**Background**

Operators of a diffusion furnace sometimes brush the STOP key on its panel and spoil a run. Service teams need a small retrofit circuit board with an override push button. It makes the key dead during a run unless the button is held too. The separate emergency stop is not touched.

**Goals**

- The key is dead only while both run signals are high. Signal A is 5 V logic. Signal B is 5 V through a series resistor, 0.1 to 5 mA. Low is under 0.4 V.
- A gap of 2 ms in either signal must not free the key. After a run it works again within 0.3 s.
- With the key pressed, its line (0.5 mA) must read under 1 V at the board.
- The button returns by itself and needs at most 5 N.
- Unit cost under 25 dollars, with no moulds or dies.

**Constraints**

- 200 a year.
- Supply: 5 V ±5%, 5 mA to spare. Room air, 15 to 50 °C.
- Panel: 1.5 mm steel, with two 4.4 mm holes 25.4 mm apart for 8-32 UNC screws. No new holes.
- Free area: 45 mm wide, centred on the holes, reaching 10 mm above and 50 mm below their line. Depth behind the panel there: 25 mm, wires included.
- The board's live points stay 10 mm from the panel at rest. They must not touch it when a hand pushes with 30 N on the middle of the edge farthest from the fixings.
- The button uses a spare 12.2 mm panel hole, up to 500 mm away by the loom. The panel's wires are joined within 140 mm of the board.
- RoHS: under 0.1% lead.
- Fitters carry hand tools and a soldering iron.
- The maker is a small electronics and instrument workshop with assembly benches, milling, turning, sheet work and printing. It buys circuit boards, mouldings, castings, plating and cable outside. Its hardware supplier is metric, apart from inch screws.

The designer's answer:

**What the brief comes down to**

Three cases size the design:

- **Electrical:** a 2 ms gap in either run signal, with the parts at their tolerance limits.
- **Mechanical:** 30 N on the free edge of a board that can be held only near its other end.
- **Space:** 25 mm of depth, of which the gap under the board takes over 10 mm.

**1. Open the key's line with an analog switch, not a relay**

A small 5 V reed relay with a 500 Ω coil draws 10 mA, twice what the supply can spare. One channel of a 4066 quad analog switch needs almost nothing and conducts both ways. At 5 V it may have about 1.3 kΩ when warm, so the pressed key's line reads 0.5 mA × 1.3 kΩ = 0.65 V, under the 1 V limit.

The override button is wired across the channel. It closes the line without help from the chip, so a deliberate stop takes two fingers.

**2. Let two transistors in series decide**

A 100 kΩ resistor, R2, holds the channel's control high, so the key normally works. Two 2N3904 transistors in series pull the control low only when both signals are high. A logic gate would do the same, but adds a second chip.

Signal A drives Q1 through 10 kΩ (R1), about 0.4 mA. Signal B already comes through a resistor and goes straight to Q2's base. At its lowest 0.1 mA, Q2 must carry about 0.47 mA, a gain of only 5.

**3. Choose the capacitor between two time limits**

C1 holds the control low through a gap. The worse gap is in signal B, because R1 then charges C1 through Q1. The chip's off limit is 1 V. Take R1 5% low, C1 10% low and 5.25 V, less 0.6 V across the junction, starting from 0.1 V:

- 1.5 µF: 0.1 + 4.55 × (1 − e^(−2/12.8)) = 0.76 V, and R2 adds less than 0.1 V. It holds.
- 1.0 µF: 0.1 + 4.55 × (1 − e^(−2/8.55)) = 1.05 V, even without R2's share. It fails.

After a run, R2 must lift the control to 3.5 V. With R2 and C1 at their upper limits and a 5 V supply, this takes 0.173 s × ln(4.9/1.5) = 0.205 s. At 2.2 µF it would take the whole 0.3 s. C1 is therefore a 1.5 µF, 25 V tantalum bead of 10% tolerance.

**4. Hang the board from the two holes that exist**

Four corner posts would support it better, but the panel has two holes and may get no more. The board is 38.1 x 50.8 mm, with its fixings 6.35 mm from the top edge. It reaches 44.45 mm below their line, where 50 mm is free.

It is FR4, 1.6 mm thick. As a pessimistic case, let all the bending pass through two strips as wide as the 6.35 mm standoffs. The lever from the standoffs' near face is 41.3 mm:

- Stress: 30 × 41.3 / (12.7 × 1.6²/6) = 229 MPa, against about 400 MPa for FR4. A 1.0 mm board would see 585 MPa.
- Sag at the edge: about 8 mm on the same strips, and 3 mm if the full width bends.

**5. Settle standoff and screws together**

Solder points reach 1.2 mm below the board. Standoffs 12.7 mm long leave 11.5 mm to the panel. At 11 mm they would leave 9.8 mm and fail.

One 8-32 screw, 6.35 mm long, enters from each end. The board screw engages 4.75 mm and the panel screw 4.85 mm, both over one diameter (4.17 mm). Their tips stay 3.1 mm apart, or 1.6 mm when packed without the panel. Screws of 7.94 mm would meet in the middle.

The 30 N push pries on the standoff's edge and pulls each screw with 30 × 41.3 / 3.18 / 2 = 195 N. That is 22 MPa on its 9 mm² stress area. Snap-in plastic posts would have to hold the same pull on their barbs.

**6. Solder the wires in and keep the parts low**

A plug and socket at 2.54 mm pitch stands about 14 mm high. On top of 14.3 mm of standoff and board, that passes 25 mm before the wires bend, and it adds cost. So the wires go straight into the board.

- Six panel wires use a 2 x 5 pattern at 2.54 mm, with four holes left empty. Two unused 3.0 mm holes flank it.
- The button's two cores have their own pair of holes.
- Wire holes are 1.0 mm, for 22 AWG strands 0.76 mm across. Component holes are 0.8 mm for 0.5 mm leads.

Transistors and capacitor are laid over, which leaves the chip as the tallest part at 4.1 mm. Both transistors are turned 12°, which takes Q2 clear of the capacitor.

**7. Buy the button and protect its tags**

The button is a bought momentary switch with an M12 x 0.75 barrel, 2 mm travel and 3 N force. Panel, lock washer and nut take 1.5 + 0.6 + 2.0 = 4.1 mm of its 6 mm barrel.

Its lead is one two-core cable, easier to lay in a loom than loose wires. A heat-shrink sleeve covers each tag. A larger one binds both to the cable jacket, so that bending stays off the joints.

**8. Spend no money on tooling**

The cost aim at 200 a year decides how it is built: no case, and through-hole parts soldered by hand, which need no stencil or placement set-up.

**How each piece is made or bought**

- **Board:** a circuit-board supplier drills, plates, etches, masks and routs it. This asks for a plain rectangle and holes 0.2 to 0.3 mm over the leads.
- **Standoffs:** 6061-T6 hexagon bar, sawn, faced and tapped through on a lathe, then tumbled. The section stays that of the bar.
- **Bought:** chip, transistors, resistors, capacitor, switch with nut and washer, stainless screws, wire, cable, heat-shrink tube.
- **Solder:** SAC305 throughout, for RoHS.

**Order of assembly**

1. Insert the components, lay the transistors and capacitor over, solder, clip and wash.
2. Screw the standoffs to the solder side. Run the panel screws into their free ends.
3. Put washer and nut on the button.
4. Thread the large sleeve onto the cable and a small one onto each core, solder the cores to the tags, then slide up and shrink the sleeves.
5. Put the cable's cores and the six wires through the board from the part side, then solder and clip them underneath.
6. Test all four signal states, a 2 ms gap in each signal, and the button.
7. Coil the leads round the board and bag it.

**Check against the brief**

| Target | Verdict |
|---|---|
| Dead only with both signals high | Missed without the 5 V supply and for about 0.2 s after it comes on (see weak spots). Otherwise met, as the 0.2 s after a run is allowed; to be tested on each board |
| 2 ms gap | Met by calculation: under 0.9 V against 1 V |
| Key back in 0.3 s | Met: 0.205 s at 5 V, 0.23 s at 4.75 V |
| Key line under 1 V | Met: about 0.65 V |
| Button 5 N, self-returning | Met: 3 N |
| Supply 5 mA | Met: under 1 mA; R2 takes 5.25 V / 95 kΩ = 0.06 mA, the chip microamps |
| Free area | Met: 38.1 mm wide, 6.35 mm above and 44.45 mm below the holes |
| Depth 25 mm | Met: 18.4 mm to the chip's top, about 20 mm where the fitter bends a wire over at 3.1 mm inner radius, 22.9 mm if the 4.5 mm cable crosses the chip |
| 10 mm to the panel | Met at rest: 11.5 mm |
| 30 N push | Met by calculation: no break (229 MPa against about 400 MPa), no contact (about 8 mm of sag in 11.5 mm) |
| Panel holes | Met: 25.4 mm apart, 8-32; M12 barrel in the 12.2 mm hole |
| Lead reach | Met: about 638 mm of cable for 500 mm; shortest panel wire 164 mm for 140 mm |
| 15 to 50 °C | To be tested warm |
| RoHS | The solder is lead-free; the board's pad finish, the switch's brass and the other bought parts are still to be confirmed from the suppliers' declarations |
| No moulds or dies | Met |
| 25 dollars | Not costed; part prices and bench time for 200 must be added up before release |

**Weak spots**

- Signal B has no resistor on the board. A bare 5 V on the violet wire can destroy Q2. The brief already puts a resistor ahead of signal B; a further 1 kΩ on the board would guard against miswiring.
- Neither transistor base has a pull-down, so the panel must pull its signals low. The brief says that it does: low is under 0.4 V.
- If the 5 V supply fails, and for about 0.2 s after it comes on, the key may not work alone. The button still closes the line. This miss stays open: a switch that is closed without power, such as a normally closed solid-state relay within 5 mA, must replace the channel, with its drive and the 2 ms hold worked out anew, unless the buyer, not yet asked, allows the miss.
- Only the soldered holes hold the wires at the board. The fitter must tie both leads into the loom within 50 mm.
- The button goes in from the front, so its cable must be unsoldered at the board, passed through panel, washer and nut, and soldered back. In return, each set ships complete and tested. The fitter's iron and hand tools are enough, but the button must be tried again afterwards.
- A push on a corner loads the nearer standoff more than the case above, and needs a test.
- A stock inch standoff would fit and cost less, but our hardware supplier has none.

design.py (build123d, millimetres) builds the pieces and their assembly, and ends with product, the parts list, where each made piece names the folder of its shop programs. Its other words: bodies: what moves as one, the first standing still; joins: how the copies of a body hold; joints: a tree, each at 0 in the pose drawn; flexible: thin and springy; order: each copy with the way it comes from, and how far; show: about six seconds of the product at work; stands: false if it is held, hung or bolted down; mounted: what a wall, door or bench holds; part_of: the larger machine; in_place: wound, tied or threaded where it sits; yearly: how many are made in a year; spec: the ratings, loads, sizes and flows of such a product; harnesses: wires and cables with their ends, holds and runs, cut to length.

FILE: design.py
"""Stop-inhibit board for a furnace operator panel, with its push button and leads."""
from build123d import *


# Board; places on it count steps of its 25 mil layout grid from the centre
BOARD_W, BOARD_L = 38.1, 50.8
BOARD_T = 1.6
GRID = 0.635
MOUNT_PITCH, MOUNT_Y = 25.4, 19.05
MOUNT_HOLE = 4.4
HEADER_HOLE_PITCH, HEADER_HOLE = 21.6, 3.0  # empty holes on either side of J1
LEAD_HOLE = 0.8
WIRE_HOLE = 1.0  # for strands 0.76 across
LEAD_D, LEAD_BEND, LEAD_TAIL = 0.5, 0.7, 0.7  # the tail is clipped under the board
SOLDER_D, SOLDER_TIP, SOLDER_H, SOLDER_RISE = 1.5, 0.7, 1.2, 0.5  # a cone under the board, a low fillet on top
SOLDER_CORE = 0.6  # one form of joint for the leads of all parts


def grid(i, j):
    return Vector(i * GRID, j * GRID)


MOUNTS = [Vector(side * MOUNT_PITCH / 2, MOUNT_Y) for side in (-1, 1)]
PLACES = {"U1": grid(16, 4), "Q1": grid(-18, 18), "Q2": grid(-18, 2), "C1": grid(3, 6.5),
          "R1": grid(-13.5, -8), "R2": grid(0.5, 24), "SW1": grid(7, -20), "J1": grid(0, -32)}

# Holes of each part about its place, pin 1 first
CHIP_PINS = [grid(-6, 12 - 4 * k) for k in range(7)] + [grid(6, 4 * k - 12) for k in range(7)]
TRANSISTOR_PINS = [grid(4, 2), grid(0, 0), grid(4, -2)]  # emitter, base, collector
CAPACITOR_PINS = [grid(0, 2.5), grid(0, -2.5)]
RESISTOR_PINS = [grid(-9.5, 0), grid(9.5, 0)]
BUTTON_PINS = [grid(-2, 0), grid(2, 0)]
HEADER_PINS = [grid(8 - 4 * k, row) for k in range(5) for row in (2, -2)]
PINS = {"U1": CHIP_PINS, "Q1": TRANSISTOR_PINS, "Q2": TRANSISTOR_PINS, "C1": CAPACITOR_PINS,
        "R1": RESISTOR_PINS, "R2": RESISTOR_PINS, "SW1": BUTTON_PINS, "J1": HEADER_PINS}
WIRED = ("SW1", "J1")
HOLES = {ref: WIRE_HOLE if ref in WIRED else LEAD_HOLE for ref in PINS}
HEADER_HOLES = [PLACES["J1"] + (side * HEADER_HOLE_PITCH / 2, 0) for side in (-1, 1)]

# Chip, JEDEC MS-001 DIP-14
CHIP_W, CHIP_L, CHIP_H, CHIP_LIFT, CHIP_DRAFT = 6.35, 19.2, 3.3, 0.8, 10
NOTCH_W, NOTCH_L, NOTCH_DEPTH = 1.6, 2.0, 0.6
DIMPLE_D, DIMPLE_Y, DIMPLE_DEPTH = 1.5, -7.8, 0.15
CHIP_LEAD_T, CHIP_SHOULDER_W, CHIP_PIN_W = 0.25, 1.3, 0.5

# Transistors, TO-92, laid over flat face up and slewed to clear the capacitor
TO92_D, TO92_L, TO92_FLAT, TO92_AXIS_Z = 4.8, 4.4, 1.3, 2.6
TO92_REACH, TO92_SLEW = 5.3, -12
TO92_FOOT = Plane(Rot(Z=TO92_SLEW) * Pos(TO92_REACH, 0, TO92_AXIS_Z) * Plane.YZ.location)
TO92_LEAD_RUN, TO92_LEAD_SLEW = 3.6, -20  # ends inside the body
OUTER_LEADS = [Pos(pin) * Rot(Z=TO92_LEAD_SLEW) for pin in TRANSISTOR_PINS[::2]]

# Tantalum bead, laid over: (distance from its holes, width, thickness)
BEAD = [(0.9, 3.6, 1.4), (1.6, 3.4, 2.2), (2.8, 2.9, 2.7), (4.2, 2.8, 2.7), (5.2, 2.3, 2.2), (5.8, 1.0, 1.0)]
BEAD_Z, BEAD_LEAD_RUN, BEAD_LEAD_TOE = 1.6, 1.6, 20
BEAD_LEADS = [Pos(pin) * Rot(Z=180 + side * BEAD_LEAD_TOE) for pin, side in zip(CAPACITOR_PINS, (1, -1))]

# Resistors, 0.25 W carbon film
RESISTOR_L, RESISTOR_D, RESISTOR_WAIST, RESISTOR_CAP_L, RESISTOR_Z = 6.4, 2.4, 2.1, 1.8, 1.3

# Standoffs and pan head screws, 8-32 UNC (ASME B18.6.3, No. 2 cross recess)
THREAD_D, THREAD_PITCH = 4.166, 25.4 / 32  # tapped right through
STANDOFF_AF, STANDOFF_L, STANDOFF_CHAMFER, STANDOFF_LEAD_IN = 6.35, 12.7, 0.3, 0.1
STANDOFF_CORNERS = STANDOFF_AF * 2 / 3 ** 0.5
STANDOFF_TURNS, BOARD_SCREW_TURNS, PANEL_SCREW_TURNS = (40, 15), (55, 10), (45, 0)
SCREW_L = 6.35
HEAD_D, HEAD_H, HEAD_RIM = 8.0, 2.9, 1.2
RECESS_D, RECESS_W, RECESS_DEPTH = 4.6, 1.0, 2.4
BOARD_Z = HEAD_H + STANDOFF_L
TOP_Z = BOARD_Z + BOARD_T

# Push button, metric fine thread M12 x 0.75, for a 12.2 hole in a panel to 2.5 thick; its z = 0 is the flange's underside
BARREL_D, BARREL_PITCH, BARREL_L = 12, 0.75, 6.0
FLANGE_D, FLANGE_T = 15.5, 0.9
BEZEL_FOOT_D, BEZEL_TOP_D, BEZEL_H = 14.5, 10, 4.5
RIM_D, RIM_L = 10, 1.4
BASE_D, BASE_L, BASE_EDGE = 8, 3.2, 0.6
CAP_D, CAP_PROUD, CAP_EDGE = 7.2, 5.5, 0.5
CAP_GUIDE, CAP_PLAY, CAP_TRAVEL = 6, 0.2, 2
CAP_BORE = CAP_D + CAP_PLAY
TAG_W, TAG_T, TAG_L, TAG_PITCH, TAG_EYE = 2.0, 0.4, 4.5, 4.0, 1.1
TAG_EYE_Z = TAG_W / 2 - TAG_L
WASHER_D, WASHER_BORE, WASHER_T, WASHER_Z = 16, 12.2, 0.6, -1.0
WASHER_TEETH, WASHER_ROOT_D, WASHER_GAP = 16, 14.4, 1.2
NUT_AF, NUT_T, NUT_CHAMFER, NUT_TURN = 14, 2.0, 0.7, 38
BASE_END = -(BARREL_L + RIM_L + BASE_L)
BUTTON_AT, BUTTON_HEADING = (-23.5, 34, 11.5), -27
BUTTON = Pos(*BUTTON_AT) * Rot(Z=BUTTON_HEADING) * Rot(X=-90)

# Leads: stranded tinned copper under PVC, 300 V, 80 C; six wires, a two-core cable and shrink sleeves, drawn as shrunk
AWG, WIRE_BARE = 22, 1  # the insulation stops 1 short of each joint
WIRE_D, JACKET_D, SLEEVE_WALL = 1.55, 4.5, 0.3
TAG_SLEEVE_D, TAG_SLEEVE_FLAT, TAG_SLEEVE_ROOT = TAG_W + 2 * SLEEVE_WALL, 1.4, 1.2
TAG_SLEEVE_L, SLEEVE_GRIP = 7, 0.04
BOOT_START, BOOT_FULL, BOOT_END = -13, BASE_END - TAG_SLEEVE_L, -23  # along the button's axis
SLEEVE_STRAIGHT, SLEEVE_BEND_R, SLEEVE_BEND = -42, 25, 60
SLEEVE_BEND_AXIS = Axis((SLEEVE_BEND_R, 0, SLEEVE_STRAIGHT), (0, -1, 0))

# The leads are coiled round the board by hand, the wires wound round the cable
COIL_L, SLEEVED_L = 585, 53  # the cable's free lengths, from the board to the lead sleeve and inside it
KEY_AMPS = 0.0005  # the stop key's line, pulled up through 10k in the panel
CORE_LEAN, CORE_HEADING = 60, -42  # the cable's cores lean out of their holes
LAY_STEP = 4  # between the points that a lead is bent along
COIL = [(10, -21, 22.5), (9.5, -32, 25), (-10, -47.5, 17), (-23.5, -43, 9), (-33, -31, 9.5), (-39.5, -6, 19), (-40, 16.5, 9), (-25.5, 27.5, 2.5),
        (1.5, 31.5, 4), (19.5, 22, 2.5), (27.5, -0.5, 3), (20.5, -21, 5), (4, -33.5, 10.5), (-19, -33, 17), (-34, -21, 22.5), (-44, 1, 21.5),
        (-44.5, 22.5, 11.5), (-33, 39, 5), (-13.5, 45.5, 3), (9.5, 39.5, 2.5), (25.5, 23.5, 2.5), (32.5, 0.5, 2.5), (27, -21.5, 4), (11.5, -34.5, 12),
        (-12, -43, 18.5), (-35.5, -36.5, 13)]
BUTTON_CORES = [(1, "KEY", "red", 1), (2, "KEY_RETURN", "black", -1)]  # SW1 pin, net, colour, side of its tag
PANEL_WIRES = [  # J1 pin, net, colour, amps, free length, way to the free end
    (1, "+5V", "red", 0.002, 164, [(7, -19.5, 23.5), (14.5, -27, 26), (13, -41.5, 19), (-2.5, -47, 12.5), (-21, -41.5, 14), (-38, -28, 13),
        (-38.5, -17, 11), (-35.5, -3, 19.5), (-38, 18, 18.5), (-37, 35, 9.5)]),
    (3, "KEY_RETURN", "white", KEY_AMPS, 164, [(6, -20.5, 25), (13, -28.5, 27), (11.5, -44, 20), (2.5, -48, 16), (-16.5, -42, 15), (-32.5, -32, 15.5),
        (-40.5, -19, 13.5), (-37.5, -5, 16.5), (-41, 17, 18), (-38.5, 39.5, 12)]),
    (5, "KEY", "yellow", KEY_AMPS, 194, [(1.5, -20.5, 23.5), (9.5, -35.5, 28.5), (7.5, -43.5, 22.5), (-5, -45, 15), (-23.5, -37, 14),
        (-37.5, -28.5, 11.5), (-37, -14, 9), (-34.5, 2.5, 16.5), (-35, 20, 18), (-26.5, 35, 20), (-9.5, 43.5, 20), (6, 49.5, 13)]),
    (7, "INHIBIT_A", "green", 0.0005, 174, [(0.5, -20, 25), (11, -28, 29), (12.5, -37, 23), (0, -46, 11), (-21.5, -42, 12), (-38, -35, 9),
        (-40, -19.5, 8.5), (-34.5, 2.5, 18.5), (-33.5, 18, 18), (-33, 34.5, 3)]),
    (9, "GND", "black", 0.006, 164, [(-2, -20.5, 26.5), (8, -27, 32), (11, -38.5, 25.5), (-0.5, -44.5, 12.5), (-19.5, -41, 11), (-34.5, -35, 10),
        (-40.5, -23, 5), (-36, 2, 15.5), (-36.5, 17, 14.5), (-35, 28.5, 7.5)]),
    # A current input straight to the base of Q2: 0.1 to 5 mA through a resistor in the panel, never a bare 5 V
    (10, "INHIBIT_B", "violet", 0.005, 209, [(-3, -23, 27), (7, -27, 30.5), (11, -38, 23.5), (1.5, -42.5, 13.5), (-24.5, -39, 13), (-36.5, -31, 10),
        (-38, -13.5, 7), (-37, 6.5, 15), (-38, 24, 8), (-31.5, 39.5, 1.5), (-16, 49, 1), (4, 53.5, 1)]),
]


def make_board():
    with BuildPart() as board:
        with BuildSketch():
            Rectangle(BOARD_W, BOARD_L)
            with Locations(*MOUNTS):
                Circle(MOUNT_HOLE / 2, mode=Mode.SUBTRACT)
            with Locations(*HEADER_HOLES):
                Circle(HEADER_HOLE / 2, mode=Mode.SUBTRACT)
            for ref, pins in PINS.items():
                with Locations(*[PLACES[ref] + pin for pin in pins]):
                    Circle(HOLES[ref] / 2, mode=Mode.SUBTRACT)
        extrude(amount=BOARD_T)
    return board.part


def make_standoff():
    corner, bore = STANDOFF_CORNERS / 2, THREAD_D / 2
    with BuildPart() as standoff:
        with BuildSketch(Plane.XZ) as section:
            with Locations((bore, 0)):
                Rectangle(corner - bore, STANDOFF_L, align=Align.MIN)
            chamfer(section.vertices().group_by(Axis.X)[-1], STANDOFF_CHAMFER)
            chamfer(section.vertices().group_by(Axis.X)[0], STANDOFF_LEAD_IN)
        revolve(axis=Axis.Z)
        with BuildSketch():
            RegularPolygon(corner, 6)
        extrude(amount=STANDOFF_L, mode=Mode.INTERSECT)
    return standoff.part


def make_screw():
    r, tip = THREAD_D / 2, THREAD_PITCH / 2
    with BuildPart() as screw:
        with BuildSketch(Plane.XZ):
            with BuildLine():
                Polyline((0, HEAD_H), (0, -SCREW_L), (r - tip, -SCREW_L), (r, tip - SCREW_L), (r, 0), (HEAD_D / 2, 0), (HEAD_D / 2, HEAD_RIM))
                TangentArc((0, HEAD_H), (HEAD_D / 2, HEAD_RIM), tangent=(1, 0))
            make_face()
        revolve(axis=Axis.Z)
        for plane in (Plane.XZ, Plane.YZ):
            with BuildSketch(plane):
                floor = HEAD_H - RECESS_DEPTH
                Polygon((-RECESS_D / 2, HEAD_H), (-RECESS_W, floor), (RECESS_W, floor), (RECESS_D / 2, HEAD_H), align=None)
            extrude(amount=RECESS_W / 2, both=True, mode=Mode.SUBTRACT)
        with BuildSketch(Plane.XY.offset(HEAD_H)):
            RegularPolygon(RECESS_D * 0.4, 4)
        extrude(amount=-RECESS_DEPTH, taper=20, mode=Mode.SUBTRACT)
    return screw.part


def make_chip():
    with BuildPart() as chip:
        with BuildSketch(Plane.XY.offset(CHIP_LIFT + CHIP_H / 2)):
            Rectangle(CHIP_W, CHIP_L)
        extrude(amount=CHIP_H / 2, both=True, taper=CHIP_DRAFT)
        top = Plane.XY.offset(CHIP_LIFT + CHIP_H)
        with BuildSketch(top), Locations((0, CHIP_L / 2)):
            SlotOverall(2 * NOTCH_L, NOTCH_W, rotation=90)
        extrude(amount=-NOTCH_DEPTH, mode=Mode.SUBTRACT)
        with BuildSketch(top), Locations((0, DIMPLE_Y)):
            Circle(DIMPLE_D / 2)
        extrude(amount=-DIMPLE_DEPTH, mode=Mode.SUBTRACT)
    return chip.part


def make_chip_lead():
    """About its hole, with the chip toward +x."""
    body, half, knee = CHIP_PINS[-1].X - CHIP_W / 2, CHIP_LEAD_T / 2, CHIP_LIFT + CHIP_H / 2
    with BuildPart() as lead:
        with BuildSketch(Plane.XZ) as shoulder:
            Polygon((-half, SOLDER_RISE), (half, SOLDER_RISE), (half, knee - half), (body, knee - half), (body, knee + half), (-half, knee + half), align=None)
            fillet(shoulder.vertices().group_by(Axis.X)[0].sort_by(Axis.Y)[-1], CHIP_LEAD_T)
        extrude(amount=CHIP_SHOULDER_W / 2, both=True)
        chamfer(lead.edges().filter_by(Axis.X).group_by(Axis.Z)[0], (CHIP_SHOULDER_W - CHIP_PIN_W) / 2)
        with Locations((0, 0, SOLDER_RISE)):
            Box(CHIP_LEAD_T, CHIP_PIN_W, SOLDER_RISE + BOARD_T + LEAD_TAIL, align=(Align.CENTER, Align.CENTER, Align.MAX))
    return lead.part


def formed_lead(rise, *corners):
    """A round lead that rises through its hole, bends over and runs level through the corners."""
    foot = (0, 0, -BOARD_T - LEAD_TAIL)
    with BuildPart() as lead:
        with BuildLine():
            FilletPolyline(foot, *[Vector(corner) + (0, 0, rise) for corner in [(0, 0), *corners]], radius=LEAD_BEND)
        with BuildSketch(Plane(foot)):
            Circle(LEAD_D / 2)
        sweep()
    return lead.part


def make_base_lead():
    """It passes midway between the other two holes, then runs beside their leads."""
    midway = (TRANSISTOR_PINS[0] + TRANSISTOR_PINS[2]) / 2
    return formed_lead(TO92_AXIS_Z, midway, midway + Vector(TO92_LEAD_RUN, 0).rotate(Axis.Z, TO92_LEAD_SLEW))


def make_transistor_lead():
    return formed_lead(TO92_AXIS_Z, (TO92_LEAD_RUN, 0))


def make_capacitor_lead():
    return formed_lead(BEAD_Z, (BEAD_LEAD_RUN, 0))


def make_resistor_lead():
    return formed_lead(RESISTOR_Z, (RESISTOR_PINS[1].X - RESISTOR_L / 2, 0))


def make_transistor():
    with BuildPart() as body:
        with BuildSketch(TO92_FOOT):
            Circle(TO92_D / 2)
            split(bisect_by=Plane.XZ.offset(-TO92_FLAT))
        extrude(amount=TO92_L)
        add([make_base_lead(), *[place * make_transistor_lead() for place in OUTER_LEADS]], mode=Mode.SUBTRACT)
    return body.part


def make_capacitor():
    with BuildPart() as bead:
        for far, width, thickness in BEAD:
            with BuildSketch(Plane.YZ.offset(-far)), Locations((0, BEAD_Z)):
                Ellipse(width / 2, thickness / 2)
        loft()
        add([place * make_capacitor_lead() for place in BEAD_LEADS], mode=Mode.SUBTRACT)
    return bead.part


def make_resistor():
    with BuildPart() as body:
        with Locations((0, 0, RESISTOR_Z)):
            Cylinder(RESISTOR_WAIST / 2, RESISTOR_L - RESISTOR_CAP_L, rotation=(0, 90, 0))
        with BuildPart() as caps:
            with Locations((0, 0, RESISTOR_Z)), GridLocations(RESISTOR_L - RESISTOR_CAP_L, 0, 2, 1):
                Cylinder(RESISTOR_D / 2, RESISTOR_CAP_L, rotation=(0, 90, 0))
            fillet(caps.edges().filter_by(GeomType.CIRCLE), RESISTOR_CAP_L * 0.4)
    return body.part


def make_solder_joint():
    """It fills the hole and wets both pads; z = 0 is the top of the board."""
    foot, hole, tip, core = SOLDER_D / 2, LEAD_HOLE / 2, SOLDER_TIP / 2, SOLDER_CORE / 2
    under, clipped, end = -BOARD_T, -BOARD_T - LEAD_TAIL, -BOARD_T - SOLDER_H
    with BuildPart() as joint:
        with BuildSketch(Plane.XZ) as section:
            Polygon((0, end), (tip, end), (foot, under), (hole, under), (hole, 0), (foot, 0), (hole, SOLDER_RISE),
                    (core, SOLDER_RISE), (core, clipped), (0, clipped), align=None)
            fillet(section.vertices().group_by(Axis.Y)[0].sort_by(Axis.X)[-1], SOLDER_TIP / 3)
        revolve(axis=Axis.Z)
    return joint.part


def make_wire_joint():
    """The same joint in a wire's wider hole, solid with the strands that it has soaked."""
    with BuildPart() as joint:
        add(make_solder_joint())
        with BuildSketch(Plane.XY.offset(SOLDER_RISE)):
            Circle(WIRE_HOLE / 2)
        extrude(amount=-SOLDER_RISE - BOARD_T - LEAD_TAIL)
    return joint.part


def make_button_barrel():
    """Cone, flange, thread and rolled rim in one; its bore guides the cap."""
    floor, rim = BEZEL_H - CAP_GUIDE - CAP_TRAVEL, -BARREL_L - RIM_L
    with BuildPart() as barrel:
        with BuildSketch(Plane.XZ) as section:
            Polygon((0, floor), (0, rim), (RIM_D / 2, rim), (RIM_D / 2, -BARREL_L), (BARREL_D / 2, -BARREL_L), (BARREL_D / 2, 0),
                    (FLANGE_D / 2, 0), (FLANGE_D / 2, FLANGE_T), (BEZEL_FOOT_D / 2, FLANGE_T), (BEZEL_TOP_D / 2, BEZEL_H),
                    (CAP_BORE / 2, BEZEL_H), (CAP_BORE / 2, floor), align=None)
            chamfer(section.vertices().group_by(Axis.Y)[1].sort_by(Axis.X)[-1], BARREL_PITCH / 2)
            fillet(section.vertices().group_by(Axis.Y)[0].sort_by(Axis.X)[-1], BASE_EDGE)
        revolve(axis=Axis.Z)
    return barrel.part


def make_button_base():
    with BuildPart() as base:
        with BuildSketch(Plane.XY.offset(BASE_END)):
            Circle(BASE_D / 2)
        extrude(amount=BASE_L)
        fillet(base.edges().sort_by(Axis.Z)[0], BASE_EDGE)
    return base.part


def make_button_tag():
    with BuildPart() as tag:
        with BuildSketch(Plane.YZ) as blade:
            Rectangle(TAG_W, TAG_L, align=(Align.CENTER, Align.MAX))
            chamfer(blade.vertices().group_by(Axis.Y)[0], TAG_T)
            with Locations((0, TAG_EYE_Z)):
                Circle(TAG_EYE / 2, mode=Mode.SUBTRACT)
        extrude(amount=TAG_T / 2, both=True)
    return tag.part


def make_button_cap():
    with BuildPart() as cap:
        with BuildSketch(Plane.XY.offset(BEZEL_H - CAP_GUIDE)):
            Circle(CAP_D / 2)
        extrude(amount=CAP_GUIDE + CAP_PROUD)
        fillet(cap.edges().sort_by(Axis.Z)[-1], CAP_EDGE)
    return cap.part


def make_button_washer():
    with BuildPart() as washer:
        with BuildSketch():
            Circle(WASHER_D / 2)
            Circle(WASHER_BORE / 2, mode=Mode.SUBTRACT)
            with PolarLocations(WASHER_BORE / 2, WASHER_TEETH):
                Rectangle(WASHER_ROOT_D - WASHER_BORE, WASHER_GAP, mode=Mode.SUBTRACT)
        extrude(amount=WASHER_T)
    return washer.part


def make_button_nut():
    corner = NUT_AF / 3 ** 0.5
    with BuildPart() as nut:
        with BuildSketch(Plane.XZ):
            Polygon((BARREL_D / 2, 0), (BARREL_D / 2, -NUT_T), (NUT_AF * 0.49, -NUT_T), (corner, NUT_CHAMFER - NUT_T), (corner, -NUT_CHAMFER), (NUT_AF * 0.49, 0), align=None)
        revolve(axis=Axis.Z)
        with BuildSketch():
            RegularPolygon(corner, 6)
        extrude(amount=-NUT_T, mode=Mode.INTERSECT)
    return nut.part


def make_tag_sleeve():
    """Shrunk flat onto the tag's root, round over the soldered eye and the wire."""
    sections = [(0, TAG_SLEEVE_FLAT), (-TAG_SLEEVE_ROOT, TAG_SLEEVE_FLAT), (BOOT_START - BASE_END, TAG_SLEEVE_D), (-TAG_SLEEVE_L, TAG_SLEEVE_D)]
    hanging = (Align.CENTER, Align.CENTER, Align.MAX)
    with BuildPart() as sleeve:
        for z, thickness in sections:
            with BuildSketch(Plane.XY.offset(z)):
                Ellipse(TAG_SLEEVE_D / 2, thickness / 2, rotation=90)
        loft(ruled=True)
        Box(TAG_T - SLEEVE_GRIP, TAG_W - SLEEVE_GRIP, TAG_L, align=hanging, mode=Mode.SUBTRACT)
        with Locations((0, 0, TAG_EYE_Z + TAG_EYE / 2)):
            Cylinder(WIRE_D / 2, TAG_SLEEVE_L, align=hanging, mode=Mode.SUBTRACT)
    return sleeve.part


def sleeve_form(wall):
    """The lead sleeve's outside, or with no wall its bore: flat over the tags, round over the jacket."""
    flat, neck = TAG_SLEEVE_D - SLEEVE_GRIP + 2 * wall, JACKET_D + 2 * wall
    sections = [(BOOT_START, TAG_PITCH + flat, flat), (BOOT_FULL, TAG_PITCH + flat, flat), (BOOT_END, neck + 0.1, neck)]
    with BuildPart() as form:
        for z, width, height in sections:
            with BuildSketch(Plane.XY.offset(z)):
                SlotOverall(width, height)
        loft(ruled=True)
        extrude(form.faces().sort_by(Axis.Z)[0], BOOT_END - SLEEVE_STRAIGHT, dir=(0, 0, -1))
        revolve(form.faces().sort_by(Axis.Z)[0], SLEEVE_BEND_AXIS, SLEEVE_BEND)
    return form.part


def make_lead_sleeve():
    with BuildPart() as sleeve:
        add(sleeve_form(SLEEVE_WALL))
        add(sleeve_form(0), mode=Mode.SUBTRACT)
    return sleeve.part


def on_board(ref):
    return Pos(Z=TOP_Z) * Pos(PLACES[ref])


def facing_in(ref):
    """Places of the leads of a part that lies between its holes."""
    return [on_board(ref) * Pos(pin) * Rot(Z=180 if pin.X > 0 else 0) for pin in PINS[ref]]


def pad(ref, pin):
    return (on_board(ref) * Pos(PINS[ref][pin - 1])).position


def on_button(x, z):
    return (BUTTON * Pos(x, 0, z)).position


def in_sleeve_bend(angle):
    point = SLEEVE_BEND_AXIS.position + Vector(-SLEEVE_BEND_R, 0, 0).rotate(SLEEVE_BEND_AXIS, angle)
    return on_button(point.X, point.Z)


def lay(start, out, path, arrival):
    """Points at even steps along a smooth lead, between its joint and the end of its path."""
    line = Spline(start + out * WIRE_BARE, *path, tangents=(out, arrival), tangent_scalars=(1, 1))
    steps = round(line.length / LAY_STEP)
    return [line @ (k / steps) for k in range(1, steps)]


def button_lead():
    """One cable from its joints in SW1 to the eyes of the button's tags. The lead sleeve grips its jacket and keeps bends off the tags."""
    out = UP.rotate(Axis.Y, CORE_LEAN).rotate(Axis.Z, CORE_HEADING)
    mouth, inward = in_sleeve_bend(SLEEVE_BEND), BUTTON_AXIS.rotate(Axis.Z, SLEEVE_BEND)
    coil = lay(on_board("SW1").position, out, [*COIL, mouth], inward)
    sleeved = [in_sleeve_bend(SLEEVE_BEND * k / 4) for k in (3, 2, 1, 0)]
    eye = BASE_END + TAG_EYE_Z
    return {
        "name": "Button lead", "after": "Button nut-1",
        "ends": {"sw1": {"board": "Board-1", "ref": "SW1", "on": "Wire joint-2", "out": out, "after": "Lead sleeve-1"},
                 "button": {"on": "Button base-1", "by": "solder", "at": on_button(0, eye), "out": -BUTTON_AXIS,
                            "pins": {pin: on_button(side * TAG_PITCH / 2, eye) for pin, _, _, side in BUTTON_CORES}}},
        "holds": {"sleeve": {"by": "Lead sleeve-1", "at": mouth, "along": inward, "after": "Lead sleeve-1"}},
        "runs": [{"via": ["sw1", COIL_L, *coil, "sleeve", SLEEVED_L, *sleeved, "button"], "dressed": True}],
        "cables": [{"kind": f"2x{AWG} AWG grey PVC cable", "d": JACKET_D, "from": "sw1", "to": "button",
                    "cores": [[net, str(pin), str(pin), colour, KEY_AMPS] for pin, net, colour, _ in BUTTON_CORES]}],
    }


def panel_lead():
    """Six loose wires, each soldered into its hole of J1. The installer strips their cut ends and joins them in the panel."""
    ends, runs, wires = {}, [], []
    for pin, net, colour, amps, length, path in PANEL_WIRES:
        hole, tip, arrival = f"j1_{pin}", f"panel_{colour}", (Vector(path[-1]) - path[-2]).normalized()
        ends[hole] = {"board": "Board-1", "ref": "J1", "out": UP}
        ends[tip] = {"by": "open", "at": path[-1], "out": -arrival}
        runs.append({"via": [hole, length, *lay(pad("J1", pin), UP, path, arrival), tip], "dressed": True})
        wires.append([net, f"{hole}.{pin}", f"{tip}.1", f"AWG{AWG} {colour}", amps])
    return {"name": "Panel lead", "after": "Lead sleeve-1", "ends": ends, "runs": runs, "wires": wires}


UP, BUTTON_AXIS = Vector(0, 0, 1), Plane(BUTTON).z_dir
PART_PADS = [pad(ref, k + 1) for ref, pins in PINS.items() if ref not in WIRED for k in range(len(pins))]
WIRE_PADS = [pad("SW1", core[0]) for core in BUTTON_CORES] + [pad("J1", wire[0]) for wire in PANEL_WIRES]
TAGS = [BUTTON * Pos(side * TAG_PITCH / 2, 0, BASE_END) for side in (-1, 1)]


if __name__ == "__main__":
    standoff, screw, tag, tag_sleeve = make_standoff(), make_screw(), make_button_tag(), make_tag_sleeve()
    transistor, base_lead, transistor_lead = make_transistor(), make_base_lead(), make_transistor_lead()
    resistor, resistor_lead, chip_lead, solder = make_resistor(), make_resistor_lead(), make_chip_lead(), make_solder_joint()
    assembly = Compound(children=[
        Pos(Z=BOARD_Z) * make_board(),  # Board-1
        *[Pos(at) * Pos(Z=HEAD_H) * Rot(Z=turn) * standoff for at, turn in zip(MOUNTS, STANDOFF_TURNS)],  # Standoff
        *[Pos(at) * Pos(Z=TOP_Z) * Rot(Z=turn) * screw for at, turn in zip(MOUNTS, BOARD_SCREW_TURNS)],  # Screw
        *[Pos(at) * Pos(Z=HEAD_H) * Rot(X=180, Z=turn) * screw for at, turn in zip(MOUNTS, PANEL_SCREW_TURNS)],  # Screw
        on_board("U1") * make_chip(),  # Chip-1
        *[place * chip_lead for place in facing_in("U1")],  # Chip lead
        on_board("R1") * resistor,  # Resistor 10k-1
        *[place * resistor_lead for place in facing_in("R1")],  # Resistor 10k lead
        on_board("R2") * resistor,  # Resistor 100k-1
        *[place * resistor_lead for place in facing_in("R2")],  # Resistor 100k lead
        *[on_board(ref) * transistor for ref in ("Q1", "Q2")],  # Transistor
        *[on_board(ref) * base_lead for ref in ("Q1", "Q2")],  # Base lead
        *[on_board(ref) * place * transistor_lead for ref in ("Q1", "Q2") for place in OUTER_LEADS],  # Transistor lead
        on_board("C1") * make_capacitor(),  # Capacitor-1
        *[on_board("C1") * place * make_capacitor_lead() for place in BEAD_LEADS],  # Capacitor lead
        *[Pos(at) * solder for at in PART_PADS],  # Solder joint
        *[Pos(at) * make_wire_joint() for at in WIRE_PADS],  # Wire joint
        BUTTON * make_button_barrel(),  # Button barrel-1
        BUTTON * make_button_base(),  # Button base-1
        *[place * tag for place in TAGS],  # Button tag
        BUTTON * make_button_cap(),  # Button cap-1
        BUTTON * Pos(Z=WASHER_Z) * make_button_washer(),  # Button washer-1
        BUTTON * Pos(Z=WASHER_Z) * Rot(Z=NUT_TURN) * make_button_nut(),  # Button nut-1
        *[place * tag_sleeve for place in TAGS],  # Tag sleeve
        BUTTON * make_lead_sleeve(),  # Lead sleeve-1
    ])

CHIP = "quad analog switch CD4066BE, DIP-14, 3 to 15 V"
TRANSISTOR = "NPN transistor 2N3904, TO-92, 40 V 200 mA"
BASE_RESISTOR = "carbon film resistor 10k 0.25 W 5%"
PULL_UP_RESISTOR = "carbon film resistor 100k 0.25 W 5%"
CAPACITOR = "dipped tantalum bead capacitor 1.5 uF 25 V 10%"
SOLDER = "lead-free solder wire SAC305, Sn96.5Ag3Cu0.5, flux cored"
SWITCH = "push button switch M12 x 0.75, front mounting, momentary, normally open, 1 A"


def thread(male, d, pitch, end):
    return [{"male": male, "d": d, "pitch": pitch, "from": [0, 0, 0], "to": [0, 0, end]}]


def copies(name, last, first=1):
    return [f"{name}-{k}" for k in range(first, last + 1)]


BOARD_PARTS = [  # each part's body, then its leads
    ["Chip-1", *copies("Chip lead", len(CHIP_PINS))],
    ["Capacitor-1", *copies("Capacitor lead", 2)],
    *[[f"Resistor {value}-1", *copies(f"Resistor {value} lead", 2)] for value in ("10k", "100k")],
    *[[f"Transistor-{k}", f"Base lead-{k}", *copies("Transistor lead", 2 * k, 2 * k - 1)] for k in (1, 2)],
]
SOLDER_JOINTS, WIRE_JOINTS = copies("Solder joint", len(PART_PADS)), copies("Wire joint", len(WIRE_PADS))

product = {
    "name": "Stop-inhibit board for a furnace operator panel",
    "yearly": 200,
    "part_of": "diffusion furnace operator panel",
    "pieces": {
        "Board": {"folder": "board", "material": "FR4", "finish": "green"},
        "Standoff": {"folder": "standoff", "material": "aluminium 6061-T6", "finish": "aluminium", "threads": thread(False, THREAD_D, THREAD_PITCH, STANDOFF_L)},
        "Screw": {"bought": "pan head screw 8-32 x 1/4, cross recess", "material": "stainless steel 304", "finish": "stainless steel", "threads": thread(True, THREAD_D, THREAD_PITCH, -SCREW_L)},
        # Each electronic part is bought whole; its body and its leads are listed apart
        "Chip": {"bought": CHIP, "material": "epoxy moulding compound", "finish": "black plastic"},
        "Chip lead": {"bought": CHIP, "material": "copper", "finish": "tin"},
        "Transistor": {"bought": TRANSISTOR, "material": "epoxy moulding compound", "finish": "black plastic"},
        "Base lead": {"bought": TRANSISTOR, "material": "copper", "finish": "tin"},
        "Transistor lead": {"bought": TRANSISTOR, "material": "copper", "finish": "tin"},
        "Resistor 10k": {"bought": BASE_RESISTOR, "material": "ceramic Al2O3", "finish": "#d2a880 paint"},
        "Resistor 10k lead": {"bought": BASE_RESISTOR, "material": "copper", "finish": "tin"},
        "Resistor 100k": {"bought": PULL_UP_RESISTOR, "material": "ceramic Al2O3", "finish": "#d2a880 paint"},
        "Resistor 100k lead": {"bought": PULL_UP_RESISTOR, "material": "copper", "finish": "tin"},
        "Capacitor": {"bought": CAPACITOR, "material": "cast epoxy", "finish": "#dca038 plastic"},
        "Capacitor lead": {"bought": CAPACITOR, "material": "copper", "finish": "tin"},
        # Every joint, the button's tags too, is soldered by hand with this alloy, the iron at 350 C
        "Solder joint": {"bought": SOLDER, "material": "tin", "finish": "tin", "grams": 0.01},
        "Wire joint": {"bought": SOLDER, "material": "tin", "finish": "tin", "grams": 0.01},
        "Button barrel": {"bought": SWITCH, "material": "brass", "finish": "chrome", "grams": 6.5, "threads": thread(True, BARREL_D, BARREL_PITCH, -BARREL_L)},
        "Button base": {"bought": SWITCH, "material": "bakelite", "finish": "black plastic"},
        "Button tag": {"bought": SWITCH, "material": "brass", "finish": "tin"},
        "Button cap": {"bought": SWITCH, "material": "acetal (POM)", "finish": "#e0282e plastic"},
        "Button washer": {"bought": "internal tooth lock washer 12.2 x 16 x 0.6", "material": "spring steel", "finish": "nickel"},
        "Button nut": {"bought": "switch nut M12 x 0.75, double chamfered", "material": "brass", "finish": "chrome", "threads": thread(False, BARREL_D, BARREL_PITCH, -NUT_T)},
        "Tag sleeve": {"bought": "polyolefin heat-shrink tube 2.4 mm, 2:1", "material": "LDPE", "finish": "black rubber", "flexible": True},
        "Lead sleeve": {"bought": "polyolefin heat-shrink tube 6.4 mm, 2:1", "material": "LDPE", "finish": "black rubber", "flexible": True},
    },
    "bodies": {"frame": ["Board-1"], "cap": ["Button cap-1"]},
    "joins": [
        *[[lead, "Board-1", "solder"] for part in BOARD_PARTS for lead in part[1:]],
        *[[joint, "Board-1", "solder"] for joint in SOLDER_JOINTS + WIRE_JOINTS],
        # Shrink fits: each tag sleeve grips its tag all round; the lead sleeve grips the pair and the jacket
        *[[f"Tag sleeve-{k}", f"Button tag-{k}", "press"] for k in (1, 2)],
    ],
    # The switch's own spring returns the cap, and its stops end the travel
    "joints": [{"name": "press", "type": "slide", "on": "frame", "moves": "cap", "at": BUTTON.position, "axis": -BUTTON_AXIS, "range": [0, CAP_TRAVEL]}],
    # No tie or clip comes on the board: the installer ties both leads into the panel's loom
    "harnesses": [button_lead(), panel_lead()],
    "order": [
        {"put": ["Board-1"]},
        # Transistors and capacitor go in upright and are then laid over
        *[{"put": part, "from": UP, "travel": 10} for part in BOARD_PARTS],
        {"put": SOLDER_JOINTS, "in_place": "poured"},
        {"put": ["Standoff-1", "Standoff-2"], "from": -UP, "travel": 15},
        {"put": ["Screw-1", "Screw-2"], "from": UP, "travel": 15},
        {"put": ["Screw-3", "Screw-4"], "from": -UP, "travel": 15},
        {"put": ["Button barrel-1", "Button base-1", "Button tag-1", "Button tag-2", "Button cap-1"], "from": UP, "travel": 30},
        *[{"put": [copy], "from": -BUTTON_AXIS, "travel": 20} for copy in ("Button washer-1", "Button nut-1")],
        # The cores are hooked into the tags' eyes and soldered; the sleeves, threaded on before, slide up and are shrunk
        {"put": ["Tag sleeve-1", "Tag sleeve-2"], "from": -BUTTON_AXIS, "travel": 10},
        {"put": ["Lead sleeve-1"], "from": -BUTTON_AXIS, "travel": 10},
        # The eight wire ends go through the board from the part side, and are soldered and clipped underneath
        {"put": WIRE_JOINTS, "in_place": "poured"},
    ],
    "show": [{"move": {"press": to}, "seconds": 1.5} for to in (CAP_TRAVEL, 0, CAP_TRAVEL, 0)],
    "stands": False,
    # In use the panel lies under the heads of Screw-3 and Screw-4, and between the button's flange and washer
    # To fit the button, its lead is unsoldered at SW1, passed through panel, washer and nut, and soldered back
    "mounted": ["Standoff-1", "Standoff-2", "Button barrel-1"],
    "spec": {
        "volts": 5, "watts": 0.005, "range_c": [15, 50], "grams": 23,  # mass without the leads
        "mates": [["Standoff-1", "8-32 UNC"], ["Standoff-2", "8-32 UNC"], ["Button barrel-1", "M12x0.75"]],
        "loads": [{"on": "Board-1", "newtons": 30, "way": -UP, "at": [0, -BOARD_L / 2, TOP_Z]}],  # a hand leaning on the free end
        "work": [{"drive": "press", "by": "finger", "out": "press", "travel": CAP_TRAVEL, "newtons": 3}],  # the finger's force on the cap
    },
}
